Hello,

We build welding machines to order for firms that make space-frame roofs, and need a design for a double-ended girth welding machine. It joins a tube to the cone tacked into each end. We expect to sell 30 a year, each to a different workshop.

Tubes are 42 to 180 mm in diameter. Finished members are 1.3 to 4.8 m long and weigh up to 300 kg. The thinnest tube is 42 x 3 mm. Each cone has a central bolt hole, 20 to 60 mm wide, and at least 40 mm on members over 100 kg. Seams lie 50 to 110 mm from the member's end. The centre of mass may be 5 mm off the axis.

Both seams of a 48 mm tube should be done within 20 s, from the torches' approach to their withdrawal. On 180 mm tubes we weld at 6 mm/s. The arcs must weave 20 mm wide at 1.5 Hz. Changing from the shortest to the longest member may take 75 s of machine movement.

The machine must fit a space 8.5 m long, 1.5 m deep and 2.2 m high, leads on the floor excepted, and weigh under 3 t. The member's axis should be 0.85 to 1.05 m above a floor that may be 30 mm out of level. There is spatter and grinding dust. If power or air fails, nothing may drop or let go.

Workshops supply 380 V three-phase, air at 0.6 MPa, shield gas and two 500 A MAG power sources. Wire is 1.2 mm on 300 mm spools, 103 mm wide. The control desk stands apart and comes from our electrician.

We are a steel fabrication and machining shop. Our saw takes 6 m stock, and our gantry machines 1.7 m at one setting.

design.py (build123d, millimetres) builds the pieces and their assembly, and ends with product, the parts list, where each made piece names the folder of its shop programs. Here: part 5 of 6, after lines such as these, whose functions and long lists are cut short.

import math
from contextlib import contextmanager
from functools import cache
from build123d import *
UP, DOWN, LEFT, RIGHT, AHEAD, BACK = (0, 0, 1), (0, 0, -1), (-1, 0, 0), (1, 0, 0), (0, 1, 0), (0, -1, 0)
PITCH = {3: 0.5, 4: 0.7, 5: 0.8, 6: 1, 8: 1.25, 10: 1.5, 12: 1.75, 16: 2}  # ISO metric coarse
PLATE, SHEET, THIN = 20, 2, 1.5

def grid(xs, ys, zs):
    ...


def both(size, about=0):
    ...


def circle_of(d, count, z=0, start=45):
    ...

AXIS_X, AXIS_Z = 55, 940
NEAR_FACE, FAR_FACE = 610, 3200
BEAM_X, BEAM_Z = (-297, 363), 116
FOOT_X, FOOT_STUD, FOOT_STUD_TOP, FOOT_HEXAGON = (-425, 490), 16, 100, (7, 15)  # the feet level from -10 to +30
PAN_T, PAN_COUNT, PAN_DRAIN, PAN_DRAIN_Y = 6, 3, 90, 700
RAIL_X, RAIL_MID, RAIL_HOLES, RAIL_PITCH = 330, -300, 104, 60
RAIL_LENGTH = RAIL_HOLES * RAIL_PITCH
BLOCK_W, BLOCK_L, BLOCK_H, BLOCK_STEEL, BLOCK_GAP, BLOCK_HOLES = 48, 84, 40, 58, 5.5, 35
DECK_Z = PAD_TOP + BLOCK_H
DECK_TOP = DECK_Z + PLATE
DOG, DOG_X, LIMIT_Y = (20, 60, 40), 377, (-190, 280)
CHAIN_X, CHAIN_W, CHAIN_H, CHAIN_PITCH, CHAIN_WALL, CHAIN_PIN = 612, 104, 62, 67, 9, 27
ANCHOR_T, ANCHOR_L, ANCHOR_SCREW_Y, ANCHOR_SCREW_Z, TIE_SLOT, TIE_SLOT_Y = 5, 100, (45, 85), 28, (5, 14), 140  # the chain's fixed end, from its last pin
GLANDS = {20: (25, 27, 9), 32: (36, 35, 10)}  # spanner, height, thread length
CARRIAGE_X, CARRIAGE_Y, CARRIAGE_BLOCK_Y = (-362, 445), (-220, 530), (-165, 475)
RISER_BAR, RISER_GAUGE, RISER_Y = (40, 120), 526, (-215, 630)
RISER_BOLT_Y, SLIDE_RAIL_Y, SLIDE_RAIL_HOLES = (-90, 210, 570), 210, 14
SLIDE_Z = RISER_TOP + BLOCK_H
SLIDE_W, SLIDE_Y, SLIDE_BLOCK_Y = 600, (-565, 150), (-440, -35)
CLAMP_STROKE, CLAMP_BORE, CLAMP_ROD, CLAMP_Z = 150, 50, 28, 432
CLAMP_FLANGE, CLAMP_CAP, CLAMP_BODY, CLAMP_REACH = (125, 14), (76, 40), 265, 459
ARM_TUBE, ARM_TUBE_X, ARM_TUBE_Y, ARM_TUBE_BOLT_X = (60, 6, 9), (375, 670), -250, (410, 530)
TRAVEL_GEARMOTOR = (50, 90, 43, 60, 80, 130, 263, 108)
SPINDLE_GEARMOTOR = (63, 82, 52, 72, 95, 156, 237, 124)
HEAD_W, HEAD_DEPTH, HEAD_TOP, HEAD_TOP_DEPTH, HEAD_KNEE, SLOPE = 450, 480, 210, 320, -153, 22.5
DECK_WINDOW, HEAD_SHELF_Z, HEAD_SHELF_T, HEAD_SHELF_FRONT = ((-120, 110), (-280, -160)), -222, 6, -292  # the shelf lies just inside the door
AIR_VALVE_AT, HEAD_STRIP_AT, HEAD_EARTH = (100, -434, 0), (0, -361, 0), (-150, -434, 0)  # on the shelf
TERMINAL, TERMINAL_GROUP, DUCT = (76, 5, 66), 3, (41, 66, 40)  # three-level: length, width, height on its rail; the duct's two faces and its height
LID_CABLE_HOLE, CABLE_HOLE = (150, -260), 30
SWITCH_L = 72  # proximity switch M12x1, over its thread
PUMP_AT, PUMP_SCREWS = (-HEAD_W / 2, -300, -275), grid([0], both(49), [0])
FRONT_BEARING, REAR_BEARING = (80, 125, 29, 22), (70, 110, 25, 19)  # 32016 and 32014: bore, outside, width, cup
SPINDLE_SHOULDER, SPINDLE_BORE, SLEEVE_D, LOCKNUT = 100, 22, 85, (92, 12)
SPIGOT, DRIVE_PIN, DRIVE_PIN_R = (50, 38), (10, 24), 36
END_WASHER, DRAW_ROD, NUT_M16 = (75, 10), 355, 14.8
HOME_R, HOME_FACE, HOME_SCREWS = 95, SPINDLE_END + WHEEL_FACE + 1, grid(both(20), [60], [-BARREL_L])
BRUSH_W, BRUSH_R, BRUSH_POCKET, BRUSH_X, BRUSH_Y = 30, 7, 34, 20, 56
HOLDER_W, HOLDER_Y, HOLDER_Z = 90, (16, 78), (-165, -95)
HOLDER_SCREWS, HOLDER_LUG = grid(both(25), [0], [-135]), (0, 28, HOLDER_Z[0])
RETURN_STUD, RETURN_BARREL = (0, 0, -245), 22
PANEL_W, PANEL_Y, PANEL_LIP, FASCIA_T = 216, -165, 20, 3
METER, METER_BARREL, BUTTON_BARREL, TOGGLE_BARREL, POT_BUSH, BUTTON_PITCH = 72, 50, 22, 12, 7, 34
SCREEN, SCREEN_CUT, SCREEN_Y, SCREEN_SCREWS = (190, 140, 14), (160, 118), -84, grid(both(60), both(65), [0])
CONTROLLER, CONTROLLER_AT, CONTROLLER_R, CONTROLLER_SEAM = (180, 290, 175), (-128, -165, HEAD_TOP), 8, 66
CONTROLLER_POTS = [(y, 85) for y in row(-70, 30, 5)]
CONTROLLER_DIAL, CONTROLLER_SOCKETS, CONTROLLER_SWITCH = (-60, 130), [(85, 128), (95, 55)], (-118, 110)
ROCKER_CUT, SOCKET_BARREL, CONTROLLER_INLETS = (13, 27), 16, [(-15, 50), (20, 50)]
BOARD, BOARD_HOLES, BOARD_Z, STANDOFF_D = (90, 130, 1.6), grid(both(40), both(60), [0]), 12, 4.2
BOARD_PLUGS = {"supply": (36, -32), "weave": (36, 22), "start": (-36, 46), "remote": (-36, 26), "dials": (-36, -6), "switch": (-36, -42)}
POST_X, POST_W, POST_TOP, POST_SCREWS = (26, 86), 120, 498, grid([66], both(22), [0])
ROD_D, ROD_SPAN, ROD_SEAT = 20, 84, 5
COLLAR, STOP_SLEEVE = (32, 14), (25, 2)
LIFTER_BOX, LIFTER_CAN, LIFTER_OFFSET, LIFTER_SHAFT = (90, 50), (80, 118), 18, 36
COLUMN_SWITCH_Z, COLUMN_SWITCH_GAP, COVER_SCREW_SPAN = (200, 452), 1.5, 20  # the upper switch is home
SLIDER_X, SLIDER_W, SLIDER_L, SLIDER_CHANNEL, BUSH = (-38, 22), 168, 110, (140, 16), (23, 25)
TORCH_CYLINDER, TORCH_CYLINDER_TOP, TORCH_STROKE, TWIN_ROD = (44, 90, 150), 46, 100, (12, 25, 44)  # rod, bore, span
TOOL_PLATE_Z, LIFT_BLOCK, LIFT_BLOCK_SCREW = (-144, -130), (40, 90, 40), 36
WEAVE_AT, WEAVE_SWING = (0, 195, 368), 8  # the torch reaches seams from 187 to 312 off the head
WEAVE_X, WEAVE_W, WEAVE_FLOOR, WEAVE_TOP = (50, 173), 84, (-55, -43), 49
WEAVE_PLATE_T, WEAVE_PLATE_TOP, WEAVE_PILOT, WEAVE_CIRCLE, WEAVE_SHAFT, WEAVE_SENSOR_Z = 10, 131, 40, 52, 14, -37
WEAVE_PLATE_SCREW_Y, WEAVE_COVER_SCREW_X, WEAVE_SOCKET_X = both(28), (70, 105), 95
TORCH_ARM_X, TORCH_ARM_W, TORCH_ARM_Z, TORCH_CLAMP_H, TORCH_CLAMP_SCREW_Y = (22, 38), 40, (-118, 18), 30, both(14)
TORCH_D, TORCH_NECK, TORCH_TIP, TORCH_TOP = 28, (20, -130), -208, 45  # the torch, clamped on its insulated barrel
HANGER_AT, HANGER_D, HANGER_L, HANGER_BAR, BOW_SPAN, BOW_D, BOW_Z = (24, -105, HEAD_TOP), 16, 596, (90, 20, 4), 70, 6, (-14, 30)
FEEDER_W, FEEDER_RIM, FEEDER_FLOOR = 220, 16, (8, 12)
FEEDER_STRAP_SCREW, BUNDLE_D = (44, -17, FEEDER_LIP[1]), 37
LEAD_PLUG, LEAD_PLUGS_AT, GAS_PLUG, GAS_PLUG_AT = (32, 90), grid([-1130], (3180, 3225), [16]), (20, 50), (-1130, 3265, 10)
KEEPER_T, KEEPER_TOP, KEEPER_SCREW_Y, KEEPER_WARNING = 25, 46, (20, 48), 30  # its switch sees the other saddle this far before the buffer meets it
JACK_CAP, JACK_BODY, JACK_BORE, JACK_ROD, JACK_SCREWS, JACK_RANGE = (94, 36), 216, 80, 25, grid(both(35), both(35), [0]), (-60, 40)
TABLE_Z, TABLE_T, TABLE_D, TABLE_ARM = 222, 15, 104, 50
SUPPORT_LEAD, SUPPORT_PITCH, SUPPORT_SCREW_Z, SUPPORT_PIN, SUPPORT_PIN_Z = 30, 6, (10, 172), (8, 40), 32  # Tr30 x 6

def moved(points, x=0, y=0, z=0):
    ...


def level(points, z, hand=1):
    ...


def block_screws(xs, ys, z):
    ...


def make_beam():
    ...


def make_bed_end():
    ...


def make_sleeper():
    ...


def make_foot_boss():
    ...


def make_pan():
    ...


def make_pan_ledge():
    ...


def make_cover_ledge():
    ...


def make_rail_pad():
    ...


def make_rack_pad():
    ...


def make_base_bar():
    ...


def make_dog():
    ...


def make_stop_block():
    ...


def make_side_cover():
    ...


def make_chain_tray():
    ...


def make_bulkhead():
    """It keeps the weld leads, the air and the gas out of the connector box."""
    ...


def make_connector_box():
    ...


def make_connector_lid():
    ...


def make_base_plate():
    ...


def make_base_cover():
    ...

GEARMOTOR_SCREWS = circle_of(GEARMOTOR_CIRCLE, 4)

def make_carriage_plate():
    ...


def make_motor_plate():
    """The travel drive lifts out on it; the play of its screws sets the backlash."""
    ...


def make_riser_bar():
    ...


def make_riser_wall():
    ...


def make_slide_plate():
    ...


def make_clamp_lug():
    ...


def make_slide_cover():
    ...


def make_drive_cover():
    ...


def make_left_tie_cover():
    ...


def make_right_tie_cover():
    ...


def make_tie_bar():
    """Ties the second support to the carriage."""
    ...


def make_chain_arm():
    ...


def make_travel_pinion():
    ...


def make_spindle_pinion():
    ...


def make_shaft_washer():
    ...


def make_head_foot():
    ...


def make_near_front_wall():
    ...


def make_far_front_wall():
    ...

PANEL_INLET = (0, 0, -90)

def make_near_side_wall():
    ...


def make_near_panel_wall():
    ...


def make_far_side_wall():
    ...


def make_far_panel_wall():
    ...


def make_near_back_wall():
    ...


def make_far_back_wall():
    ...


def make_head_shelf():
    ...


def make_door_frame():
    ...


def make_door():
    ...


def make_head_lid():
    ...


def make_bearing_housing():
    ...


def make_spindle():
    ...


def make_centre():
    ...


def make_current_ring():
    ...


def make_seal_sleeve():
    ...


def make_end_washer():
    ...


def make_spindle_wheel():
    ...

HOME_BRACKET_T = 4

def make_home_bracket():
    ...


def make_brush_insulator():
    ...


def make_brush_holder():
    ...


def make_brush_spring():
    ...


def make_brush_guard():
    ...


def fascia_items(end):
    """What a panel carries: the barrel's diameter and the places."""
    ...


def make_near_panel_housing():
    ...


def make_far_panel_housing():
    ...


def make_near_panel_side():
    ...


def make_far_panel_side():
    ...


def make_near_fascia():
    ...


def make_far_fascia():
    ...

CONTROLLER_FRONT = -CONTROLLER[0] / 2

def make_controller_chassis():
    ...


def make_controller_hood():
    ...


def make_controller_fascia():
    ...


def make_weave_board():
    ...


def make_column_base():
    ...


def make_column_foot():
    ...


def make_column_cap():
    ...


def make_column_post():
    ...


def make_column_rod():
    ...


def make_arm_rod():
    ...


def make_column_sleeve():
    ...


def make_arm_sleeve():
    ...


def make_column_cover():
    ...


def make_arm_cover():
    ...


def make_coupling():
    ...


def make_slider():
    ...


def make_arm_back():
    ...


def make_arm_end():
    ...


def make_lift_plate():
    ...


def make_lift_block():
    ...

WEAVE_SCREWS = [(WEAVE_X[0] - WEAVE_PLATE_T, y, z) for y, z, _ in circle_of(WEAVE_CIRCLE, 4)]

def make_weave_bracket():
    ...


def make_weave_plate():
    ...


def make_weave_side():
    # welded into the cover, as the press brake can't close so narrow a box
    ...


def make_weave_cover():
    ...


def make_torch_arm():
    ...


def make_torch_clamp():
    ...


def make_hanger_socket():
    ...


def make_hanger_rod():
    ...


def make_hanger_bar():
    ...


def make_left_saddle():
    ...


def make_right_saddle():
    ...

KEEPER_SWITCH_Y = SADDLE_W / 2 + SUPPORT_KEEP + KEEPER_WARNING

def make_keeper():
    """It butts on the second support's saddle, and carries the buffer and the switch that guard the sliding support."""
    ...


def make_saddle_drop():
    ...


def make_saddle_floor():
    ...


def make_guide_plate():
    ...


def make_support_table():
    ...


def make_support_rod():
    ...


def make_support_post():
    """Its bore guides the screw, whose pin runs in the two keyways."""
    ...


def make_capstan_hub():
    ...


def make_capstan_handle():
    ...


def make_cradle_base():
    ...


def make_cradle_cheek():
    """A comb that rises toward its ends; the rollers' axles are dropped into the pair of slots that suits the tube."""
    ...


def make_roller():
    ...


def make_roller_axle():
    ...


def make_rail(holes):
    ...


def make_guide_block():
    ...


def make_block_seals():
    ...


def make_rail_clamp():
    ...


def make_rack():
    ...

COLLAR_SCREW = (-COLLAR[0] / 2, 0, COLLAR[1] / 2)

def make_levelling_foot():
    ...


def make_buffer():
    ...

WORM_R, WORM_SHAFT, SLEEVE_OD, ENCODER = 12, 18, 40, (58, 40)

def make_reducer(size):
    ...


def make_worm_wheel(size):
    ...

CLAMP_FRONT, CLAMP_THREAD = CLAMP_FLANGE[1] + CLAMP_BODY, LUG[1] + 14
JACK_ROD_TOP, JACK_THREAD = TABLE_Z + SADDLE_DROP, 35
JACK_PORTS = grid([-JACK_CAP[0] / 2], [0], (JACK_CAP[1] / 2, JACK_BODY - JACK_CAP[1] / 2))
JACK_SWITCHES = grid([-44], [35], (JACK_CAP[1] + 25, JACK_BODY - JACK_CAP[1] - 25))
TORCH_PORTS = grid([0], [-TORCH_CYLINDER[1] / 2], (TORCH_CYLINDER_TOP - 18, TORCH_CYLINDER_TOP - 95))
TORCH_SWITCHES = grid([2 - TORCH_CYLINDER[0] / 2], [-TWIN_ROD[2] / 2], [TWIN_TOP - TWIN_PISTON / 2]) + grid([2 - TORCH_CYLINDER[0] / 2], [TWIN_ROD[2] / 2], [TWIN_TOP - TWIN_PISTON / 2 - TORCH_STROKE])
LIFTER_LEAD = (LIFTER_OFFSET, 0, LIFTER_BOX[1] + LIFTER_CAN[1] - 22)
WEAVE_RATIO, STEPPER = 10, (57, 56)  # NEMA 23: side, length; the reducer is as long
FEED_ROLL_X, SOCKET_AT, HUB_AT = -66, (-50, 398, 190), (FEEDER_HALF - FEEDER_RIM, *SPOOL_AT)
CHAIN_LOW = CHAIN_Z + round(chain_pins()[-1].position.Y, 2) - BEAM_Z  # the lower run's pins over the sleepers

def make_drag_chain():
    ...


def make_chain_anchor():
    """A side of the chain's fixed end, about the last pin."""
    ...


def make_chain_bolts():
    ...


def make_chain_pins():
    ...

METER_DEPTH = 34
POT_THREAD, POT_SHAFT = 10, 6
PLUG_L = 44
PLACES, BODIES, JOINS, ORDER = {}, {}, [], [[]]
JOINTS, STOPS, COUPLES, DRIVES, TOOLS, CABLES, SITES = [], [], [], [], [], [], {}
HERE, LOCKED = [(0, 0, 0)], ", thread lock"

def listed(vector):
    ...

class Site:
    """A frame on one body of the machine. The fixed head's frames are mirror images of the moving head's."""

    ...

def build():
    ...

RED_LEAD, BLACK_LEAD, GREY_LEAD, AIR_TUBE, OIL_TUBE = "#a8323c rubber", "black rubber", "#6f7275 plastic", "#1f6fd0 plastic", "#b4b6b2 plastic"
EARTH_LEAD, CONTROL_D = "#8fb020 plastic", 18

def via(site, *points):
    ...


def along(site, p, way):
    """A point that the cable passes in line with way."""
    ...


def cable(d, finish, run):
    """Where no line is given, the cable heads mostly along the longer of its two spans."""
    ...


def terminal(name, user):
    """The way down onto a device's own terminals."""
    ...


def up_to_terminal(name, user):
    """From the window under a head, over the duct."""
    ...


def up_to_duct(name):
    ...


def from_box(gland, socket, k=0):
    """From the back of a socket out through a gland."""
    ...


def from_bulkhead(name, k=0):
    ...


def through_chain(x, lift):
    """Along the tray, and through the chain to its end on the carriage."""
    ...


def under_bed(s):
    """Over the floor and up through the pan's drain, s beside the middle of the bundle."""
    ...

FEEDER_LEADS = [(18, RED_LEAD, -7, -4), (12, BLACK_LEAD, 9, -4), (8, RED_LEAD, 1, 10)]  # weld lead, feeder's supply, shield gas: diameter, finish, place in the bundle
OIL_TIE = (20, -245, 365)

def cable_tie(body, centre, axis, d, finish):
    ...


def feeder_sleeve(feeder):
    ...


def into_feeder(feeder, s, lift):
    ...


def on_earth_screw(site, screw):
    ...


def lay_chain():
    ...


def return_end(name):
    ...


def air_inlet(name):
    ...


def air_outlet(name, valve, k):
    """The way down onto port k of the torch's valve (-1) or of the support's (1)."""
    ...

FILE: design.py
def lay_way_oil():
    deck, slide, bed = SITES["deck"], SITES["slide"], SITES["bed"]
    x, y, z = PUMP_AT
    pump = via(SITES["far head"], (x - 48, y, z - 117), (x - 48, y, z - 150), (x - 40, y - 120, z - 290)) + via(bed, (-212, 3715, 352), (-185, 3742, 315), (-140, 3700, 285), (-40, 3420, 230))
    inboard = via(bed, (560, 1350, 40), (470, 1150, 135), (470, 800, 150), (540, 500, 180), (CHAIN_X + 20, 330, 180))
    arm = via(deck, (640, -300, 408), (668, -262, 408), (690, -250, 390), (670, -262, 372), (600, -264, 368), (ARM_TUBE_BOLT_X[0] + 40, -264, 368))
    cable(4, OIL_TUBE, pump + under_bed(30)[::-1] + inboard + through_chain(32, -10) + arm)
    cable_tie("carriage", OIL_TIE, UP, 16, DARK)
    tie, inner, top = OIL_TIE, RISER_GAUGE / 2 - BLOCK_W / 2, SLIDE_Z - 10
    loops = [[(225, -245, 278 - 6 * k), (100, -245, 290 - 6 * k), tie, (-12 - 8 * k, -242, 415), (-70 - 10 * k, -225, 472), (-130 - 10 * k, -150, 482)] for k in range(2)]
    loops += [[(235, -258, 215), (125, -260, 178), (35, -258, 265), tie, (36, -245, 440), (80, -205, 486), (180, -130, 488)], [(265, -245, 298), (193, -245, 343), (158, -240, 425), (178, -205, 486), (230, -130, 488)]]
    for k, loop in enumerate(loops):
        s, y = (-1, -1, 1, 1)[k], NEAR_FACE + SLIDE_BLOCK_Y[k % 2]
        cable(4, OIL_TUBE, oil_outlet(k) + via(deck, *loop) + via(slide, (AXIS_X + s * (inner - 35), y - 60, top)) + along(slide, (AXIS_X + s * inner, y, top), RIGHT))
    ends = [(s * RAIL_X, y - BLOCK_L / 2, DECK_Z - 8) for s in (-1, 1) for y in CARRIAGE_BLOCK_Y]
    loops = [[(200, -250, 240), (90, -250, 255), tie, (-50, -245, 378), (-140, -245, 325), (-240, -250, 296), (-315, -245, 310)],
             [(160, -215, 180), (35, -195, 150), (-70, -185, 186), (-110, -140, 262), (-240, 100, 292), (-250, 280, 292), (-322, 385, 308)],
             [(270, -240, 296), (262, -275, 270), (290, -300, 285)], [(170, -225, 190), (90, -200, 165), (110, -120, 230), (240, 100, 292), (250, 280, 292), (322, 385, 308)]]
    for k, (loop, (x, y, z)) in enumerate(zip(loops, ends), 4):
        cable(4, OIL_TUBE, oil_outlet(k) + via(deck, *loop, (x, y - 16, z), (x, y, z)))


def oil_outlet(k):
    y, z = ARM_TUBE_Y + 10 * (k % 2) - 5, DECK_TOP + 36 - 6 * (k // 2)
    return via(SITES["deck"], (ARM_TUBE_BOLT_X[0] - 20, y, z), (ARM_TUBE_X[0] - 5, y, z - 2), (310, y, z - 42))


def lay_fixed_head():
    bed, head, motor, feeder = (SITES[name] for name in ("bed", "far head", "spindle motor", "far feeder"))

    def window_at(x):
        return via(SITES["far deck"], (x, -188, -40), (x, -215, 55))

    def past_box(x):
        return via(bed, (x, 900, 200), (x, 1130, 170), (x + 60, 1350, 55))

    cable(18, BLACK_LEAD, from_bulkhead("Weld socket", 2) + via(bed, (550, 790, 212)) + past_box(482) + under_bed(16) + window_at(70) + via(head, (105, -205, -450)) + return_end("far"))
    cable(CONTROL_D, BLACK_LEAD, from_box("far control", "Control socket", 1) + via(bed, (CHAIN_X - 20, 1350, 85)) + under_bed(-15) + window_at(-60) + up_to_duct("far"))
    cable(10, GREY_LEAD, from_box("spindle", "Supply socket") + via(bed, (CHAIN_X + 5, 1350, 110)) + under_bed(0) + window_at(30) + via(motor, (95, 195, 35)) + along(motor, (95, 128, 0), BACK))
    cable(8, AIR_TUBE, from_bulkhead("Air coupling") + via(bed, (540, 490, 255), (470, 640, 225)) + past_box(462) + under_bed(-29) + window_at(95) + air_inlet("far"))
    y = SPINDLE_GEARMOTOR[6] + ENCODER[1] / 2
    cable(5, GREY_LEAD, via(motor, (0, y, ENCODER[0] / 2), (0, y, 50), (-10, y - 20, 110)) + up_to_terminal("far", "encoder"))
    cable(5, GREY_LEAD, along(SITES["far axis"], (0, HOME_R, -129), UP) + via(head, (-60, -95, 115), (-150, -200, 90), (-90, -300, 0)) + terminal("far", "limit 1"))
    for (d, finish, s, lift), (x, y, z) in zip(FEEDER_LEADS, LEAD_PLUGS_AT + [GAS_PLUG_AT]):
        fall = [(-50, 3770, 640 - s), (-175, 3805, 510 - s), (-310, 3810, 370 - s), (-425, 3810, 210 - s), (-520 + s, 3810, 70), (-600, 3760 + s, 16), (-750, 3550 + s, 10), (-980, 3590 + s, 10), (-1190, 3560 + s, 10)]
        cable(d, finish, into_feeder(feeder, s, lift)[::-1] + via(bed, *moved(fall, y=2 * lift), (-1320 + s + 2 * lift, 3350, 10), (-1260 + s, y + 25, 12)) + along(bed, (x, y, z), RIGHT))


def over_lid(name, k):
    """From above the lid down through its hole, in one of six places round a seventh."""
    x, y, _ = (circle_of(17, 6) + HERE)[k]
    x, y = LID_CABLE_HOLE[0] + x, LID_CABLE_HOLE[1] + y
    return along(SITES[f"{name} head"], (x, y, HEAD_TOP + 5), DOWN) + along(SITES[f"{name} head"], (x, y, 120), DOWN)


def coiled(k):
    """Strand k of the coil that lies in the pan and follows the sliding support: 2.1 m of it, for a slide of 1.2 m."""
    x, z, radius, pitch, turns = -40, BEAM_Z + PAN_T + 40, 34, 30, 10
    quarters = [(0, 1, RIGHT), (1, 0, UP), (0, -1, RIGHT), (-1, 0, UP)] * turns
    return [point for n, (u, v, way) in enumerate(quarters) for point in along(SITES["bed"], (x + radius * u, 2740 + pitch * (k / 3 + n / 4), z + radius * v), way)]


def lay_support(name):
    """The two air tubes of a support's cylinder, and the lead of its two reed switches."""
    jack, deck, s = SITES[f"{name} jack"], SITES[f"{name} deck"], 1 if name == "far" else -1
    starts = [along(jack, (x - 20, 0, z), LEFT) + along(jack, (x - 46, 30 * s, z), AHEAD) + via(jack, (x - 50, 130 * s, 25 + z / 4)) for x, _, z in JACK_PORTS]
    (x, y, low), (_, _, high) = JACK_SWITCHES
    cable(4, GREY_LEAD, along(jack, (x - 6, y, high), LEFT) + along(jack, (x - 32, y, (low + high) / 2), UP) + along(jack, (x - 6, y, low + 5), LEFT))
    starts.append(along(jack, (x - 6, y, low - 5), LEFT) + via(jack, (x - 34, y + 30 * s, low), (x - 40, 130 * s, 50)))
    for k, start in enumerate(starts):
        if name == "far":
            run = via(SITES["bed"], (-85, 2660, 185 + 6 * k)) + coiled(k) + via(SITES["bed"], (-60, 3110, 205), (-20 + 9 * k, 3330, 240)) + via(deck, (-20 + 10 * k, -200, -10), (20 + 10 * k, -245, 90))
        elif k < 2:
            loop = [(-50, 700, 200), (-70, 60, 175), (-35, -190, 175), (128, -245, 264), (290, -245, 340), (338, -245, 415), (292, -232, 470), (280, -150, 484), (255, -20, 484)]
            run = via(SITES["deck"], *moved(loop, -9 * k, z=-7 * k)) + via(SITES["slide"], (200 - 9 * k, 240, 470), (150 - 9 * k, 350, 480), (130 - 9 * k, 365, 560))
        else:
            run = via(SITES["deck"], (0, 720, 255), (20, 490, 290), (30, 420, 400)) + via(SITES["slide"], (30, 380, 530))
        if k < 2:
            over = along(SITES[f"{name} shelf"], (AIR_VALVE_AT[0] + 18 * k - 9, HEAD_SHELF_FRONT + 16, 0), UP)
            cable(8, AIR_TUBE, start + run + over + air_outlet(name, 1, k))
        else:
            cable(4, GREY_LEAD, start + run + up_to_terminal(name, "support switches"))


def lay_torch(name):
    """What follows the torch's height, reach and lift, each with slack for all three."""
    head, box, weave, feeder, cylinder = (SITES[f"{name} {part}"] for part in ("head", "controller", "weave", "feeder", "torch cylinder"))
    plug = along(box, (CONTROLLER[0] / 2 - SHEET + PLUG_L, *CONTROLLER_INLETS[1]), RIGHT)
    cable(7, BLACK_LEAD, plug + via(head, (70, -200, 275), (112, -150, 260), (110, -30, 252), (66, 15, 320)) + via(weave, (62, -140, 140), (WEAVE_SOCKET_X - 12, -62, 190)) + along(weave, (WEAVE_SOCKET_X, 0, WEAVE_TOP + PLUG_L), DOWN))
    socket = via(weave, (WEAVE_SOCKET_X, 0, WEAVE_TOP - 14), (WEAVE_SOCKET_X + 3, 0, WEAVE_TOP - 16.5))
    cable(4, GREY_LEAD, socket + via(weave, (WEAVE_SOCKET_X + 25, 0, 34), (WEAVE_SOCKET_X + 40, 0, 33), (WEAVE_SOCKET_X + 44, 0, STEPPER[0] / 2)))
    cable(4, GREY_LEAD, socket[:1] + via(weave, (WEAVE_SOCKET_X, 10, 32), (WEAVE_SOCKET_X, 32, 22), (WEAVE_SOCKET_X, 33, -18), (WEAVE_SOCKET_X + 2, 16, WEAVE_SENSOR_Z + 2), (WEAVE_SOCKET_X - 9, 2, WEAVE_SENSOR_Z), (TORCH_ARM_X[1] + 39, 0, WEAVE_SENSOR_Z)))

    def belly(k):
        return via(head, (100 + 7 * k, -45, 400), (112 + 7 * k, -30, 285), (120 + 7 * k, -115, 258), (128 + 5 * k, -175, 345), (144, -245, 345))

    for k, (_, port, z) in enumerate(TORCH_PORTS):
        round_cylinder = via(cylinder, (-52, port - 20, z - 20)) if name == "far" else []
        run = along(cylinder, (0, port - 20, z), BACK) + via(cylinder, (-26, port - 44, z - 18)) + round_cylinder + belly(k)
        cable(6, AIR_TUBE, run + over_lid(name, 1 + 2 * k) + air_outlet(name, -1, k))
    (x, y, high), (_, other, low) = TORCH_SWITCHES
    cable(3, GREY_LEAD, along(cylinder, (x - 2, y, high), LEFT) + via(cylinder, (x - 22, 0, (low + high) / 2)) + along(cylinder, (x - 2, other, low + 5), LEFT))
    cable(4, GREY_LEAD, along(cylinder, (x - 2, other, low - 5), LEFT) + via(head, (92, 10, 430)) + belly(-1) + over_lid(name, 6) + terminal(name, "torch switches"))
    # the wire's conduit slides in the hanger's bow, and bends at a radius of 150 or more
    x, y, z = HANGER_AT
    bow = along(head, (x, y, z + HANGER_L + 32), (0, 4, 3)) + along(head, (x - 10, 75, z + HANGER_L + 105), AHEAD) + along(head, (4, 265, z + HANGER_L - 110), (0, -1, -10))
    cable(20, BLACK_LEAD, along(feeder, moved([SOCKET_AT], y=82)[0], AHEAD) + bow + along(SITES[f"{name} torch"], (0, 0, TORCH_TOP), DOWN))


def lay_head(name):
    head, column, box, face, shelf = (SITES[f"{name} {part}"] for part in ("head", "column", "controller", "fascia", "shelf"))
    motor, (x, y, _) = SITES[f"{name} height motor"].unmirrored(), AIR_VALVE_AT
    plug = along(box, (CONTROLLER[0] / 2 - SHEET + PLUG_L, *CONTROLLER_INLETS[0]), RIGHT)
    cable(6, BLACK_LEAD, plug + via(head, (80, -215, 272), (130, -250, 262)) + over_lid(name, 2) + via(head, (60, -320, 20)) + terminal(name, "controller"))
    loop = [(180, -10, 425), (215, -20, 320), (190, -45, 225), (125, -90, 155), (40, -120, 100), (-90, -156, 48)]
    tails = [along(motor, (LIFTER_OFFSET, -44, LIFTER_LEAD[2]), BACK) + via(motor, (LIFTER_OFFSET + 34, -74, LIFTER_LEAD[2] - 3), (100, -66, 115), (125, -40, 60), (104, -14, -20), (120, -8, -66)) + via(column, *moved(loop, z=-7))]
    tails += [along(column, (SLIDER_X[1] + COLUMN_SWITCH_GAP + SWITCH_L + 8, 0, z), RIGHT) + via(column, *moved(rest, y=-7 * k)) for k, (z, rest) in enumerate(zip(COLUMN_SWITCH_Z, ([(140, -40, 185), *moved(loop[3:], z=7)], loop)))]
    for k, (tail, user) in enumerate(zip(tails, ("height motor", "lower switch", "upper switch"))):
        cable(6 if k == 0 else 5, BLACK_LEAD, tail + over_lid(name, (0, 5, 4)[k]) + terminal(name, user))
    feeder_sleeve(SITES[f"{name} feeder"])
    lay_torch(name)
    lay_support(name)
    cable(6, GREY_LEAD, along(shelf, (x - 38, y - 15, 22), LEFT) + via(shelf, (x - 70, y + 5, 65), (x - 30, y + 40, 112), (x + 15, y + 65, 104)) + terminal(name, "air valves"))
    for k, (y, z) in enumerate(CONTROLLER_SOCKETS):
        out = along(box, (CONTROLLER_FRONT - PLUG_L, y, z), LEFT) + via(box, (-178, y + 40, z - 50))
        if name == "near":
            down = [(-292, 590, 1090), (-305, 600, 900), (-312, 610, 740), (-280, 650, 625), (-190, 710, 560), (-110, 785, 535), (-60, 785, 485), (-30, 680, 470), (-10, 470, 470), (0, 410, 530)]
        else:
            down = [(-225, 3550, 1080), (-200, 3610, 800), (-190, 3690, 450), (-140, 3745, 345), (-110, 3735, 295), (-70, 3640, 285), (-10, 3490, 290), (-10, 3450, 360)]
        cable(7, BLACK_LEAD, out + via(Site(head.body), *moved(down, 8 * k)) + up_to_terminal(name, ("start", "remote")[k]))
    fan = (-HEAD_W / 2 - 22, PANEL_Y, HEAD_TOP + PANEL_INLET[2])
    cable(12, BLACK_LEAD, along(head, fan, RIGHT) + along(head, moved([fan], 36)[0], RIGHT) + via(head, (-150, PANEL_Y - 70, 80), (-140, -320, -20)) + terminal(name, "panel"))
    backs = [(x, y, {"Meter": FASCIA_T - METER_DEPTH, "Potentiometer": -12}.get(part, FASCIA_T - 36)) for part, (_, spots) in fascia_items(name).items() for x, y, _ in spots]
    for p in backs + [(0, SCREEN_Y, FASCIA_T - 30)] * (name == "far"):
        cable(4, GREY_LEAD, along(face, p, DOWN) + along(head, fan, RIGHT))
    inside = [(14, CONTROLLER_SOCKETS[0], "start"), (14, CONTROLLER_SOCKETS[1], "remote"), (20, CONTROLLER_SWITCH, "switch")] + [(16, p, "dials") for p in CONTROLLER_POTS + [CONTROLLER_DIAL]]
    starts = [(CONTROLLER_FRONT + depth, p, plug) for depth, p, plug in inside] + [(CONTROLLER[0] / 2 - SHEET - 14, p, plug) for p, plug in zip(CONTROLLER_INLETS, ("supply", "weave"))]
    for x, p, plug in starts:
        cable(4, GREY_LEAD, along(box, (x, *p), RIGHT) + along(box, (*BOARD_PLUGS[plug], BOARD_Z + BOARD[2]), DOWN))
    x, y, z = HOLDER_LUG
    cable(10, "copper", via(head, (x, y + 6.5, z - 6), (x, y + 10, z - 22), (x, y + 8, z - 55), (x, 34, RETURN_STUD[2] + 6)))
    for s in (1, -1):  # the brushes' pigtails
        bow = ((BRUSH_X + BRUSH_W / 2, -80, RIGHT), (68, -103, DOWN), (HOLDER_W / 2, -125, LEFT))
        cable(6, "copper", [point for x, z, way in bow for point in along(head, (s * x, BRUSH_Y, z), way)])
    x, y, _ = HEAD_EARTH
    cable(4, EARTH_LEAD, terminal(name, "earth") + via(shelf, (x + 20, y + 45, TERMINAL[2] + 22), (x + 38, y + 8, 35)) + on_earth_screw(shelf, HEAD_EARTH))


def lay_cables():
    lay_chain()
    lay_way_oil()
    lay_fixed_head()
    lay_head("near")
    lay_head("far")


# ---------------------------------------------------------------- parts list

BLUE, YELLOW, SLATE, PALE, ORANGE = "#1668a8 paint", "#e6c319 paint", "#5b82a0 paint", "#d9dcda paint", "#dc5220 plastic"
BLACK, BRIGHT, ALLOY, DARK = "blackened steel", "steel", "aluminium", "#1b1c1e plastic"
MILD, SHEET_STEEL, C45, CHROMOLY, SHAFTING, LIGHT, LAMINATE = "mild steel S235", "steel DC01", "steel C45", "alloy steel 42CrMo4", "hardened shaft steel", "aluminium 6061-T6", "phenolic laminate"


def made(material, finish, *names):
    return {name: {"folder": name.lower().replace(" ", "_"), "material": material, "finish": finish} for name in names}


def bought(name, material, finish, grams, *threads):
    return {"bought": name, "material": material, "finish": finish, "grams": grams, **({"threads": [t for group in threads for t in group]} if threads else {})}


def thread(male, d, spots, way, length, pitch=None):
    return [{"male": male, "d": d, "pitch": pitch or PITCH[d], "from": listed(p), "to": listed(Vector(p) + Vector(way) * length)} for p in spots]


def barrel(d, length, pitch=1.5):
    return thread(True, d, HERE, DOWN, length, pitch)


MADE = {
    **made(MILD, BLUE, "Beam", "Bed end", "Sleeper", "Foot boss", "Pan", "Pan ledge", "Cover ledge", "Rail pad", "Rack pad", "Base bar", "Dog", "Chain tray"),
    **made(MILD, BLUE, "Head foot", "Near front wall", "Near panel wall", "Near side wall", "Near back wall", "Far front wall", "Far panel wall", "Far side wall", "Far back wall"),
    **made(MILD, BLUE, "Door frame", "Door", "Head lid", "Hanger socket", "Bearing housing"),
    **made(SHEET_STEEL, BLUE, "Connector box", "Connector lid", "Near panel housing", "Far panel housing", "Near panel side", "Far panel side"),
    **made(SHEET_STEEL, YELLOW, "Side cover", "Base cover", "Slide cover", "Drive cover", "Left tie cover", "Right tie cover", "Brush guard"),
    **made(SHEET_STEEL, SLATE, "Controller chassis", "Controller hood", "Weave cover", "Weave side"),
    **made(SHEET_STEEL, BLACK, "Column cover", "Arm cover"),
    **made(MILD, BLACK, "Stop block", "Base plate", "Carriage plate", "Motor plate", "Riser bar", "Riser wall", "Slide plate", "Clamp lug", "Chain arm", "Shaft washer", "End washer", "Home bracket"),
    **made(MILD, BLACK, "Column base", "Column foot", "Column post", "Column cap", "Coupling", "Slider", "Arm back", "Arm end", "Lift plate", "Torch arm", "Hanger bar"),
    **made(MILD, BLACK, "Column sleeve", "Arm sleeve"),
    **made(MILD, BLACK, "Left saddle", "Right saddle", "Saddle drop", "Saddle floor", "Support table", "Support post", "Capstan hub", "Capstan handle", "Cradle base", "Cradle cheek"),
    **made(CHROMOLY, BRIGHT, "Travel pinion", "Spindle pinion"),
    **made(CHROMOLY, BLACK, "Hanger rod"),
    **made(C45, BRIGHT, "Spindle wheel", "Spindle", "Seal sleeve"),
    **made(C45, BLACK, "Centre", "Roller", "Roller axle", "Support rod"),
    **made(SHAFTING, "chrome", "Column rod", "Arm rod"),
    **made(LIGHT, PALE, "Near fascia", "Far fascia", "Controller fascia"),
    **made(LIGHT, SLATE, "Weave bracket", "Weave plate"),
    **made(LIGHT, ALLOY, "Guide plate", "Lift block"),
    **made(LAMINATE, "#4a2c1c plastic", "Brush insulator"),
    **made(LIGHT, ALLOY, "Torch clamp"),
    **made("phosphor bronze", "bronze", "Current ring"),
    **made("brass C360", "brass", "Brush holder"),
    **made("spring steel", BRIGHT, "Brush spring"),
    **made("FR4", "green", "Weave board"),
    **made(MILD, BLUE, "Bulkhead", "Head shelf"),
    **made(MILD, BLACK, "Tie bar", "Keeper"),
}

MADE["Centre"]["threads"] = thread(False, 16, [(0, 0, -SPIGOT[1])], UP, 30)
MADE["Carriage plate"]["threads"] = thread(False, 12, grid([DOG_X], LIMIT_Y, [0]), UP, PLATE, 1)
MADE["Column post"]["threads"] = thread(False, 12, grid(POST_X[1:], [0], COLUMN_SWITCH_Z), LEFT, 20, 1)
MADE["Home bracket"]["threads"] = thread(False, 12, [(0, HOME_R, 0)], DOWN, HOME_BRACKET_T, 1)
MADE["Keeper"]["threads"] = thread(False, 12, [(0, KEEPER_SWITCH_Y, KEEPER_TOP)], DOWN, PLATE, 1)
MADE["Support table"]["threads"] = thread(False, 20, HERE, DOWN, TABLE_T, 1.5)

TRAVEL_UNIT = "worm reducer size 50, 60:1, with brake motor IEC 71 380 V 0.37 kW 1370 rpm, brake 24 V 20 W 5 N m on leads of its own, encoder"
SPINDLE_UNIT = "worm reducer size 63, 100:1, with motor IEC 80 380 V 0.75 kW 1400 rpm, encoder"
BLOCK_UNIT, CHAIN_UNIT = "profile rail carriage block 25, 26.5 kN, with end seals", "open drag chain 45 x 85, 67 pitch, 39 links, with end bracket"
CLAMP_UNIT, JACK_UNIT = "hydraulic tie-rod cylinder 50/28 x 150, 7 MPa, rear flange, with two stroke switches", "air cylinder 80 x 100, 0.6 MPa, with flow controls, pilot checks and reed switches"
TWIN_UNIT, LIFTER_UNIT = "twin-rod air cylinder 25 x 100, 0.6 MPa, with flow controls, pilot checks and reed switches", "DC gear motor 24 V 40 W, 50:1, 60 rpm, with encoder"
WEAVE_UNIT, FEEDER_UNIT = "stepper NEMA 23 1.5 A 1.2 N m with planetary gearbox 10:1", "open wire feeder 500 A, motor 24 V 80 W with tacho encoder, gas valve"
TORCH_UNIT, LEAD_UNIT, JACK_SCREW_UNIT = "straight gas-cooled MAG machine torch 500 A, insulated barrel 28", "trapezoidal lead screw Tr16x4 with machined ends and flange nut", "trapezoidal lead screw Tr30x6 with machined ends and flanged round nut"
FLANGE_THREADS = thread(False, 8, GEARMOTOR_SCREWS, UP, 14)

BOUGHT = {
    "Levelling foot": bought("levelling foot M16 x 85, pad 90", MILD, "zinc steel", 450, thread(True, FOOT_STUD, [(0, 0, FOOT_HEXAGON[1])], UP, FOOT_STUD_TOP - FOOT_HEXAGON[1])),
    "Bed rail": bought(f"profile rail 25, {RAIL_LENGTH} long", "bearing steel 100Cr6", BRIGHT, 20000),
    "Slide rail": bought(f"profile rail 25, {SLIDE_RAIL_HOLES * RAIL_PITCH} long", "bearing steel 100Cr6", BRIGHT, 2700),
    "Guide block": bought(BLOCK_UNIT, "bearing steel 100Cr6", BLACK, 500, thread(False, 6, block_screws([0], [0], BLOCK_H), DOWN, 8)),
    "Block seals": bought(BLOCK_UNIT, "rubber NBR", "#a82420 plastic", 10),
    "Rail clamp": bought("rail clamp for profile rail 25, holds 1.2 kN by its springs, opened by oil at up to 10 MPa", C45, BLACK, 1100, thread(False, 6, block_screws([0], [0], BLOCK_H), DOWN, 10)),
    "Rack": bought("gear rack module 3, 30 x 30, matched lengths of 2 m, 2 m and 0.5 m", C45, BLACK, 28000),
    "Buffer": bought("rubber buffer 30 x 20, stud M8", "rubber", "black rubber", 30, thread(True, 8, HERE, DOWN, 11)),
    "Drag chain": bought(CHAIN_UNIT, "PA6-GF30", DARK, 4200),
    "Chain pins": bought(CHAIN_UNIT, "PA6", "#e6c319 plastic", 150),
    "Chain bolts": bought(CHAIN_UNIT, MILD, "zinc steel", 20),
    "Chain anchor": bought("side plate of the fixed end bracket for a drag chain 45 x 85", MILD, "zinc steel", 180, thread(False, 5, grid([ANCHOR_T / 2], ANCHOR_SCREW_Y, [ANCHOR_SCREW_Z - CHAIN_LOW]), LEFT, ANCHOR_T)),
    "Travel reducer": bought(TRAVEL_UNIT, "aluminium A380", ALLOY, 2600, FLANGE_THREADS),
    "Travel worm wheel": bought(TRAVEL_UNIT, "phosphor bronze", "bronze", 900),
    "Travel motor": bought(TRAVEL_UNIT, "aluminium A380", SLATE, 7000),
    "Travel rotor": bought(TRAVEL_UNIT, C45, BRIGHT, 2500),
    "Spindle reducer": bought(SPINDLE_UNIT, "aluminium A380", ALLOY, 4500, FLANGE_THREADS),
    "Spindle worm wheel": bought(SPINDLE_UNIT, "phosphor bronze", "bronze", 1700),
    "Spindle motor": bought(SPINDLE_UNIT, "aluminium A380", SLATE, 8000),
    "Spindle rotor": bought(SPINDLE_UNIT, C45, BRIGHT, 3300),
    "Pinion key": bought("parallel key DIN6885 A 8 x 7 x 50", C45, BRIGHT, 21),
    "Wheel key": bought("parallel key DIN6885 A 18 x 11 x 40", C45, BRIGHT, 56),
    "Clamp cylinder": bought(CLAMP_UNIT, C45, SLATE, 6000),
    "Clamp rod": bought(CLAMP_UNIT, C45, "chrome", 1800, thread(True, 20, [(0, CLAMP_REACH, 0)], AHEAD, CLAMP_THREAD, 1.5)),
    "Power pack": bought("compact hydraulic power pack 380 V 1.1 kW, 4.7 l/min at 10 MPa, tank 5 l, with relief valve, reducing valve 1 to 3 MPa and gauge", "aluminium A380", SLATE, 21000),
    "Oil valve": bought("hydraulic manifold 24 V 20 W with one plug: solenoid valve 4/3 with pilot check and pressure switch, and seat valve 3/2 that drains without current", "cast iron", SLATE, 1900),
    "Air valves": bought("two air solenoid valves 5/3, closed centre, two coils 24 V 3 W each, on a manifold with one plug", LIGHT, ALLOY, 700),
    "Oil distributor": bought("lubrication distributor, eight outlets", LIGHT, ALLOY, 320),
    "Oil pump": bought("hand lubrication pump 0.6 l", "aluminium A380", ALLOY, 1400),
    "Front cup": bought("taper roller bearing 32016, 80 x 125 x 29", "bearing steel 100Cr6", BRIGHT, 420),
    "Front cone": bought("taper roller bearing 32016, 80 x 125 x 29", "bearing steel 100Cr6", BRIGHT, 850),
    "Rear cup": bought("taper roller bearing 32014, 70 x 110 x 25", "bearing steel 100Cr6", BRIGHT, 290),
    "Rear cone": bought("taper roller bearing 32014, 70 x 110 x 25", "bearing steel 100Cr6", BRIGHT, 550),
    "Front seal": bought("rotary shaft seal 100 x 125 x 12", "rubber NBR", "black rubber", 70),
    "Rear seal": bought("rotary shaft seal 85 x 110 x 12", "rubber NBR", "black rubber", 60),
    "Locknut": bought("slotted locknut KM14, M70x2, with locking insert", C45, BRIGHT, 240, thread(False, REAR_BEARING[0], HERE, UP, LOCKNUT[1], 2)),
    "Brush": bought("copper-graphite current brush, 30 x 30, 250 A", "copper", "copper", 250),
    "Return terminal": bought("insulated feed-through terminal M12 500 A", "copper", "#8a4030 plastic", 180, barrel(RETURN_BARREL, 34)),
    "Height screw": bought(LEAD_UNIT, C45, BRIGHT, 600),
    "Reach screw": bought(LEAD_UNIT, C45, BRIGHT, 600),
    "Lead nut": bought(LEAD_UNIT, "phosphor bronze", "bronze", 190),
    "Bearing outer ring": {"bought": "BEARING 6001"},
    "Bearing inner ring": {"bought": "BEARING 6001"},
    "Long bush": bought("wrapped composite bush 20 x 23 x 25", "phosphor bronze", "bronze", 19),
    "Guide bush": bought("flanged self-lubricating bronze guide bush 30 x 40 x 80", "phosphor bronze", "bronze", 520),

    "Shaft collar": bought("set collar DIN705 A 20", C45, BLACK, 50, thread(False, 6, [COLLAR_SCREW], RIGHT, (COLLAR[0] - ROD_D) / 2)),
    "Height motor": bought(LIFTER_UNIT, "aluminium A380", ALLOY, 2700),
    "Height motor shaft": bought(LIFTER_UNIT, C45, BRIGHT, 150),
    "Handwheel": bought("three-spoke handwheel 110 with folding handle, bore 12", "aluminium A380", "chrome", 220, thread(False, 5, [(-14, 0, 10)], RIGHT, 8)),
    "Torch cylinder": bought(TWIN_UNIT, LIGHT, "#e4e6e6 paint", 1100),
    "Torch piston": bought(TWIN_UNIT, C45, "chrome", 480, thread(False, 6, grid([0], both(LIFT_BLOCK_SCREW), TOOL_PLATE_Z[:1]), UP, TOOL_PLATE_Z[1] - TOOL_PLATE_Z[0])),
    "Weave motor": bought(WEAVE_UNIT, "aluminium A380", DARK, 1100, thread(False, 5, moved(WEAVE_SCREWS, WEAVE_PLATE_T), RIGHT, 10)),
    "Weave rotor": bought(WEAVE_UNIT, C45, BRIGHT, 320),
    "Weave shaft": bought(WEAVE_UNIT, C45, BRIGHT, 250),
    "Torch": bought(TORCH_UNIT, "brass C360", DARK, 420),
    "Nozzle": bought(TORCH_UNIT, "copper", "copper", 50),
    "Feeder frame": bought(FEEDER_UNIT, "PA6-GF30", ORANGE, 4200, thread(False, 4, [FEEDER_STRAP_SCREW], DOWN, 9), thread(False, 12, [HUB_AT], RIGHT, FEEDER_RIM), thread(False, 26, moved([SOCKET_AT], y=18), AHEAD, 3, 1)),
    "Feeder drive": bought(FEEDER_UNIT, "aluminium A380", ALLOY, 3600),
    "Feeder fittings": bought(FEEDER_UNIT, MILD, "zinc steel", 160, thread(True, 4, [FEEDER_STRAP_SCREW], DOWN, 8)),
    "Feed roll": bought(FEEDER_UNIT, C45, BRIGHT, 350),
    "Torch socket": bought(FEEDER_UNIT, "brass C360", DARK, 250, thread(True, 26, [SOCKET_AT], AHEAD, 26, 1)),
    "Hub brake": bought(FEEDER_UNIT, "aluminium A380", ALLOY, 220, thread(True, 12, HERE, DOWN, 14), thread(True, 12, [(0, 0, 24)], UP, 36)),
    "Spool hub": bought(FEEDER_UNIT, "PA6", DARK, 260, thread(False, 12, [(0, 0, 24)], UP, 36)),
    "Hanger bow": bought("U-bolt M6, 70 centres", MILD, BLACK, 45, thread(True, BOW_D, grid(both(BOW_SPAN / 2), [0], BOW_Z[:1]), UP, 30)),
    "Support cylinder": bought(JACK_UNIT, LIGHT, ALLOY, 2600, thread(False, 10, JACK_SCREWS, UP, 17), thread(False, 10, level(JACK_SCREWS, JACK_BODY), DOWN, 17)),
    "Support piston": bought(JACK_UNIT, C45, "chrome", 1300, thread(True, 20, [(0, 0, JACK_ROD_TOP - JACK_THREAD)], UP, JACK_THREAD - 1, 1.5)),
    "Support screw": bought(JACK_SCREW_UNIT, C45, BRIGHT, 750, thread(False, 12, [(0, 0, SUPPORT_SCREW_Z[1])], DOWN, 22)),
    "Support nut": bought(JACK_SCREW_UNIT, "phosphor bronze", "bronze", 330),
    "Support pin": bought("hardened dowel pin 8 m6 x 40, steel, ISO 8734", "hardened steel, 60 HRC", BRIGHT, 16),
    "Thrust race": bought("needle thrust bearing AXK 4565 with two washers, 45 x 65 x 5", "bearing steel 100Cr6", BRIGHT, 33),
    "Thrust washer": bought("needle thrust bearing AXK 4565 with two washers, 45 x 65 x 5", "bearing steel 100Cr6", BRIGHT, 13),
    "Limit switch": bought("inductive proximity switch M12x1 24 V, Sn 4 mm, home and limit", "brass C360", "chrome", 30, barrel(12, SWITCH_L, 1)),
    "Centre switch": bought("inductive proximity home switch M8x1 24 V, Sn 2 mm", "brass C360", "chrome", 12, barrel(8, 30, 1)),
    "Terminal strip": bought("rail 35 with 52 three-level terminals 250 V 20 A, 6 fuse terminals, 2 earth terminals and a slotted duct", "PA6", "#9a9c98 plastic", 1250),
    "Weld socket": bought("insulated welding panel socket 500 A, with a boot over its stud", "brass C360", DARK, 150, barrel(30, 24)),
    "Lead plug": bought("keyed cable plug for the arc power source", "rubber", "black rubber", 150),
    "Gas plug": bought("quick coupling for a gas hose 8", "brass C360", "brass", 70),
    "Cable bush": bought(f"flanged cable grommet for a {CABLE_HOLE} mm hole, 14 long", "rubber EPDM", "black rubber", 6),
    "Drain bush": bought(f"flanged cable grommet for a {PAN_DRAIN} mm hole, 8 long", "rubber EPDM", "black rubber", 14),
    "Cable gland M20": bought("sealing gland with a thread M20x1.5, grips cables of 7 to 13", "PA6", DARK, 10, barrel(20, GLANDS[20][2])),
    "Cable gland M32": bought("sealing gland with a thread M32x1.5, grips cables of 11 to 21", "PA6", DARK, 25, barrel(32, GLANDS[32][2])),
    "Toothed washer": bought("toothed lock washer DIN 6797 A 6.4", "spring steel", "zinc steel", 0.25),
    "Door hook": bought("shoulder screw 8 x 10, M6, ISO 7379, 12.9", CHROMOLY, BLACK, 11, barrel(6, 11, 1)),
    "Supply socket": bought("keyed circular panel socket 30, 9 poles and earth, 400 V 16 A", "aluminium A380", ALLOY, 80, barrel(30, 24)),
    "Control socket": bought("keyed circular panel socket 40, 60 poles, 60 V 5 A, its insert turned to a key of its own", "aluminium A380", ALLOY, 150, barrel(40, 24)),
    "Feeder socket": bought("keyed circular panel socket 22, 6 poles, 60 V 10 A", "aluminium A380", ALLOY, 40, barrel(22, 24)),
    "Air coupling": bought("bulkhead quick coupling M16 for air, ISO 6150 B, with a tee behind", "brass C360", "brass", 70, barrel(16, 20, 1)),
    "Gas coupling": bought("bulkhead quick coupling M16 for shield gas, EN 561", "brass C360", "brass", 60, barrel(16, 20, 1)),
    "Round socket": bought("keyed circular socket GX16 5 A", "zinc", "chrome", 10, barrel(SOCKET_BARREL, 14, 1), thread(True, SOCKET_BARREL, [(0, 0, 2)], UP, 9, 1)),
    "Round plug": bought("keyed circular plug GX16 5 A", "zinc", "chrome", 20, thread(False, SOCKET_BARREL, [(0, 0, 2)], UP, 10, 1)),
    "Meter": bought("moving-coil panel meter 72 x 72", "ABS", "#eceeee plastic", 130, barrel(METER_BARREL, METER_DEPTH)),
    "Stop button": bought("stop button 22 mm 24 V, red, 2 NC", "PA6", "#c0281e plastic", 45, barrel(BUTTON_BARREL, 36)),
    "Toggle switch": bought("toggle switch 12 mm, 24 V 5 A", "zinc", "chrome", 20, barrel(TOGGLE_BARREL, 36, 1)),
    "Green button": bought("push button 22 mm 24 V, green", "PA6", "#4f8f6f plastic", 35, barrel(BUTTON_BARREL, 36)),
    "Yellow button": bought("push button 22 mm 24 V, yellow", "PA6", "#dcb850 plastic", 35, barrel(BUTTON_BARREL, 36)),
    "Touch screen": bought("touch screen 7 inch 24 V", "ABS", "#e4e6e6 plastic", 600, thread(False, 4, SCREEN_SCREWS, UP, 8)),
    "Potentiometer": bought("panel potentiometer 10 k, bush M7, splined shaft 6", "zinc", BRIGHT, 12, thread(True, POT_BUSH, HERE, UP, POT_THREAD, 0.75)),
    "Small knob": bought("push-on control knob 16 for a splined shaft 6", "ABS", DARK, 3),
    "Large knob": bought("push-on control knob 24 for a splined shaft 6", "ABS", DARK, 7),
    "Rocker switch": bought("snap-in rocker switch 13 x 27, 250 V 10 A", "PA6", "#c0281e plastic", 8),
    "Panel nut M7": bought("panel nut M7x0.75", "brass C360", "chrome", 1, thread(False, POT_BUSH, HERE, UP, 2, 0.75)),
    "Panel nut M12": bought("panel nut M12x1", "brass C360", "chrome", 4, thread(False, 12, HERE, UP, 4, 1)),
    "Panel nut M16": bought("panel nut M16x1", "brass C360", "chrome", 3, thread(False, 16, HERE, UP, 3, 1)),
    "Panel nut M20": bought("gland locknut M20x1.5", "PA6", DARK, 2, thread(False, 20, HERE, UP, 6, 1.5)),
    "Panel nut M22": bought("panel nut M22x1.5", "PA6", DARK, 2, thread(False, 22, HERE, UP, 5, 1.5)),
    "Panel nut M30": bought("panel nut M30x1.5", "brass C360", "brass", 17, thread(False, 30, HERE, UP, 5, 1.5)),
    "Panel nut M32": bought("gland locknut M32x1.5", "PA6", DARK, 5, thread(False, 32, HERE, UP, 7, 1.5)),
    "Panel nut M40": bought("panel nut M40x1.5", "brass C360", "brass", 28, thread(False, 40, HERE, UP, 6, 1.5)),
    "Panel nut M50": bought("panel nut M50x1.5", "PA6", DARK, 5, thread(False, 50, HERE, UP, 6, 1.5)),
    **{name: {"bought": size} for name, size in {
        "Standoff": f"STANDOFF M3x{BOARD_Z}", "Axle clip": "DIN6799 12", "Draw rod" + LOCKED: f"ROD M16x{DRAW_ROD}", "Clinch nut M4": "CLINCH M4", "Earth stud": "STUD M6x12",
        "Dowel 10x24": "ISO2338 10x24", "Dowel 10x32": "ISO2338 10x32", "Nut M6": "ISO4032 M6", "Nut M16": "ISO4032 M16",
        "Thin nut M16": "ISO4035 M16", "Thin nut M20": "ISO4035 M20x1.5", "Washer M8": "ISO7089 M8", "Washer M10": "ISO7089 M10"}.items()},
}

SCREW_STANDARDS = {"Cap screw": "ISO4762", "Button screw": "ISO7380", "Set screw": "ISO4026"}


def standard_screws():
    return {name: {"bought": name.removesuffix(LOCKED).replace(kind, standard)} for name in PLACES for kind, standard in SCREW_STANDARDS.items() if name.startswith(kind)}


def at_both_ends(**moves):
    return {f"{end} {joint.replace('_', ' ')}": value for end in ("near", "far") for joint, value in moves.items()}


def weld_pass(k):
    return {"move": {"spindle": 45 * k, "tail spindle": -45 * k, **at_both_ends(weave=WEAVE_SWING * (-1) ** k, feed_roll=240 * k)}, "seconds": 0.3, "steady": True}


SHOW = [
    {"move": {"clamp": -CLAMP_STROKE, **at_both_ends(support_lift=JACK_RANGE[1])}, "seconds": 0.6},
    {"move": {"travel": 700, **at_both_ends(handwheel=-1800)}, "seconds": 1.2},
    {"move": at_both_ends(torch_height=20, capstan=-720), "seconds": 0.8},
    {"move": {"clamp": -10}, "seconds": 0.5},
    {"move": at_both_ends(support_lift=JACK_RANGE[0], torch_lift=-TORCH_STROKE), "seconds": 0.6},
    *[weld_pass(k) for k in range(1, 9)],
    {"move": at_both_ends(weave=0, torch_lift=0, support_lift=JACK_RANGE[1]), "seconds": 0.5},
    {"move": {"clamp": -CLAMP_STROKE}, "seconds": 0.4},
]


if __name__ == "__main__":
    build()
    lay_cables()
    assembly = Compound(children=[
        *[place * make_beam() for place in PLACES["Beam"]],  # Beam
        *[place * make_bed_end() for place in PLACES["Bed end"]],  # Bed end
        *[place * make_sleeper() for place in PLACES["Sleeper"]],  # Sleeper
        *[place * make_foot_boss() for place in PLACES["Foot boss"]],  # Foot boss
        *[place * make_pan() for place in PLACES["Pan"]],  # Pan
        *[place * make_pan_ledge() for place in PLACES["Pan ledge"]],  # Pan ledge
        *[place * make_cover_ledge() for place in PLACES["Cover ledge"]],  # Cover ledge
        *[place * make_rail_pad() for place in PLACES["Rail pad"]],  # Rail pad
        *[place * make_rack_pad() for place in PLACES["Rack pad"]],  # Rack pad
        *[place * make_base_bar() for place in PLACES["Base bar"]],  # Base bar
        *[place * make_dog() for place in PLACES["Dog"]],  # Dog
        *[place * make_chain_tray() for place in PLACES["Chain tray"]],  # Chain tray
        *[place * make_head_foot() for place in PLACES["Head foot"]],  # Head foot
        *[place * make_near_front_wall() for place in PLACES["Near front wall"]],  # Near front wall
        *[place * make_near_panel_wall() for place in PLACES["Near panel wall"]],  # Near panel wall
        *[place * make_near_side_wall() for place in PLACES["Near side wall"]],  # Near side wall
        *[place * make_near_back_wall() for place in PLACES["Near back wall"]],  # Near back wall
        *[place * make_far_front_wall() for place in PLACES["Far front wall"]],  # Far front wall
        *[place * make_far_panel_wall() for place in PLACES["Far panel wall"]],  # Far panel wall
        *[place * make_far_side_wall() for place in PLACES["Far side wall"]],  # Far side wall
        *[place * make_far_back_wall() for place in PLACES["Far back wall"]],  # Far back wall
        *[place * make_door_frame() for place in PLACES["Door frame"]],  # Door frame
        *[place * make_door() for place in PLACES["Door"]],  # Door
        *[place * make_head_lid() for place in PLACES["Head lid"]],  # Head lid
        *[place * make_hanger_socket() for place in PLACES["Hanger socket"]],  # Hanger socket
        *[place * make_bearing_housing() for place in PLACES["Bearing housing"]],  # Bearing housing
        *[place * make_connector_box() for place in PLACES["Connector box"]],  # Connector box
        *[place * make_connector_lid() for place in PLACES["Connector lid"]],  # Connector lid
        *[place * make_near_panel_housing() for place in PLACES["Near panel housing"]],  # Near panel housing
        *[place * make_far_panel_housing() for place in PLACES["Far panel housing"]],  # Far panel housing
        *[place * make_near_panel_side() for place in PLACES["Near panel side"]],  # Near panel side
        *[place * make_far_panel_side() for place in PLACES["Far panel side"]],  # Far panel side
        *[place * make_side_cover() for place in PLACES["Side cover"]],  # Side cover
        *[place * make_base_cover() for place in PLACES["Base cover"]],  # Base cover
        *[place * make_slide_cover() for place in PLACES["Slide cover"]],  # Slide cover
        *[place * make_drive_cover() for place in PLACES["Drive cover"]],  # Drive cover
        *[place * make_left_tie_cover() for place in PLACES["Left tie cover"]],  # Left tie cover
        *[place * make_right_tie_cover() for place in PLACES["Right tie cover"]],  # Right tie cover
        *[place * make_brush_guard() for place in PLACES["Brush guard"]],  # Brush guard
        *[place * make_controller_chassis() for place in PLACES["Controller chassis"]],  # Controller chassis
        *[place * make_controller_hood() for place in PLACES["Controller hood"]],  # Controller hood
        *[place * make_weave_cover() for place in PLACES["Weave cover"]],  # Weave cover
        *[place * make_weave_side() for place in PLACES["Weave side"]],  # Weave side
        *[place * make_column_cover() for place in PLACES["Column cover"]],  # Column cover
        *[place * make_arm_cover() for place in PLACES["Arm cover"]],  # Arm cover
        *[place * make_stop_block() for place in PLACES["Stop block"]],  # Stop block
        *[place * make_base_plate() for place in PLACES["Base plate"]],  # Base plate
        *[place * make_carriage_plate() for place in PLACES["Carriage plate"]],  # Carriage plate
        *[place * make_motor_plate() for place in PLACES["Motor plate"]],  # Motor plate
        *[place * make_riser_bar() for place in PLACES["Riser bar"]],  # Riser bar
        *[place * make_riser_wall() for place in PLACES["Riser wall"]],  # Riser wall
        *[place * make_slide_plate() for place in PLACES["Slide plate"]],  # Slide plate
        *[place * make_clamp_lug() for place in PLACES["Clamp lug"]],  # Clamp lug
        *[place * make_chain_arm() for place in PLACES["Chain arm"]],  # Chain arm
        *[place * make_shaft_washer() for place in PLACES["Shaft washer"]],  # Shaft washer
        *[place * make_end_washer() for place in PLACES["End washer"]],  # End washer
        *[place * make_home_bracket() for place in PLACES["Home bracket"]],  # Home bracket
        *[place * make_column_base() for place in PLACES["Column base"]],  # Column base
        *[place * make_column_foot() for place in PLACES["Column foot"]],  # Column foot
        *[place * make_column_post() for place in PLACES["Column post"]],  # Column post
        *[place * make_column_cap() for place in PLACES["Column cap"]],  # Column cap
        *[place * make_coupling() for place in PLACES["Coupling"]],  # Coupling
        *[place * make_slider() for place in PLACES["Slider"]],  # Slider
        *[place * make_arm_back() for place in PLACES["Arm back"]],  # Arm back
        *[place * make_arm_end() for place in PLACES["Arm end"]],  # Arm end
        *[place * make_lift_plate() for place in PLACES["Lift plate"]],  # Lift plate
        *[place * make_torch_arm() for place in PLACES["Torch arm"]],  # Torch arm
        *[place * make_hanger_bar() for place in PLACES["Hanger bar"]],  # Hanger bar
        *[place * make_column_sleeve() for place in PLACES["Column sleeve"]],  # Column sleeve
        *[place * make_arm_sleeve() for place in PLACES["Arm sleeve"]],  # Arm sleeve
        *[place * make_left_saddle() for place in PLACES["Left saddle"]],  # Left saddle
        *[place * make_right_saddle() for place in PLACES["Right saddle"]],  # Right saddle
        *[place * make_saddle_drop() for place in PLACES["Saddle drop"]],  # Saddle drop
        *[place * make_saddle_floor() for place in PLACES["Saddle floor"]],  # Saddle floor
        *[place * make_support_table() for place in PLACES["Support table"]],  # Support table
        *[place * make_support_post() for place in PLACES["Support post"]],  # Support post
        *[place * make_capstan_hub() for place in PLACES["Capstan hub"]],  # Capstan hub
        *[place * make_capstan_handle() for place in PLACES["Capstan handle"]],  # Capstan handle
        *[place * make_cradle_base() for place in PLACES["Cradle base"]],  # Cradle base
        *[place * make_cradle_cheek() for place in PLACES["Cradle cheek"]],  # Cradle cheek
        *[place * make_travel_pinion() for place in PLACES["Travel pinion"]],  # Travel pinion
        *[place * make_spindle_pinion() for place in PLACES["Spindle pinion"]],  # Spindle pinion
        *[place * make_hanger_rod() for place in PLACES["Hanger rod"]],  # Hanger rod
        *[place * make_spindle_wheel() for place in PLACES["Spindle wheel"]],  # Spindle wheel
        *[place * make_spindle() for place in PLACES["Spindle"]],  # Spindle
        *[place * make_seal_sleeve() for place in PLACES["Seal sleeve"]],  # Seal sleeve
        *[place * make_centre() for place in PLACES["Centre"]],  # Centre
        *[place * make_roller() for place in PLACES["Roller"]],  # Roller
        *[place * make_roller_axle() for place in PLACES["Roller axle"]],  # Roller axle
        *[place * make_support_rod() for place in PLACES["Support rod"]],  # Support rod
        *[place * make_column_rod() for place in PLACES["Column rod"]],  # Column rod
        *[place * make_arm_rod() for place in PLACES["Arm rod"]],  # Arm rod
        *[place * make_near_fascia() for place in PLACES["Near fascia"]],  # Near fascia
        *[place * make_far_fascia() for place in PLACES["Far fascia"]],  # Far fascia
        *[place * make_controller_fascia() for place in PLACES["Controller fascia"]],  # Controller fascia
        *[place * make_weave_bracket() for place in PLACES["Weave bracket"]],  # Weave bracket
        *[place * make_weave_plate() for place in PLACES["Weave plate"]],  # Weave plate
        *[place * make_guide_plate() for place in PLACES["Guide plate"]],  # Guide plate
        *[place * make_lift_block() for place in PLACES["Lift block"]],  # Lift block
        *[place * make_brush_insulator() for place in PLACES["Brush insulator"]],  # Brush insulator
        *[place * make_torch_clamp() for place in PLACES["Torch clamp"]],  # Torch clamp
        *[place * make_current_ring() for place in PLACES["Current ring"]],  # Current ring
        *[place * make_brush_holder() for place in PLACES["Brush holder"]],  # Brush holder
        *[place * make_brush_spring() for place in PLACES["Brush spring"]],  # Brush spring
        *[place * make_weave_board() for place in PLACES["Weave board"]],  # Weave board
        *[place * make_bulkhead() for place in PLACES["Bulkhead"]],  # Bulkhead
        *[place * make_head_shelf() for place in PLACES["Head shelf"]],  # Head shelf
        *[place * make_tie_bar() for place in PLACES["Tie bar"]],  # Tie bar
        *[place * make_keeper() for place in PLACES["Keeper"]],  # Keeper
        *[place * make_levelling_foot() for place in PLACES["Levelling foot"]],  # Levelling foot
        *[place * make_rail(RAIL_HOLES) for place in PLACES["Bed rail"]],  # Bed rail
        *[place * make_rail(SLIDE_RAIL_HOLES) for place in PLACES["Slide rail"]],  # Slide rail
        *[place * make_guide_block() for place in PLACES["Guide block"]],  # Guide block
        *[place * make_block_seals() for place in PLACES["Block seals"]],  # Block seals
        *[place * make_rail_clamp() for place in PLACES["Rail clamp"]],  # Rail clamp
        *[place * make_rack() for place in PLACES["Rack"]],  # Rack
        *[place * make_buffer() for place in PLACES["Buffer"]],  # Buffer
        *[place * make_drag_chain() for place in PLACES["Drag chain"]],  # Drag chain
        *[place * make_chain_pins() for place in PLACES["Chain pins"]],  # Chain pins
        *[place * make_chain_bolts() for place in PLACES["Chain bolts"]],  # Chain bolts
        *[place * make_chain_anchor() for place in PLACES["Chain anchor"]],  # Chain anchor
        *[place * make_reducer(TRAVEL_GEARMOTOR) for place in PLACES["Travel reducer"]],  # Travel reducer
        *[place * make_worm_wheel(TRAVEL_GEARMOTOR) for place in PLACES["Travel worm wheel"]],  # Travel worm wheel
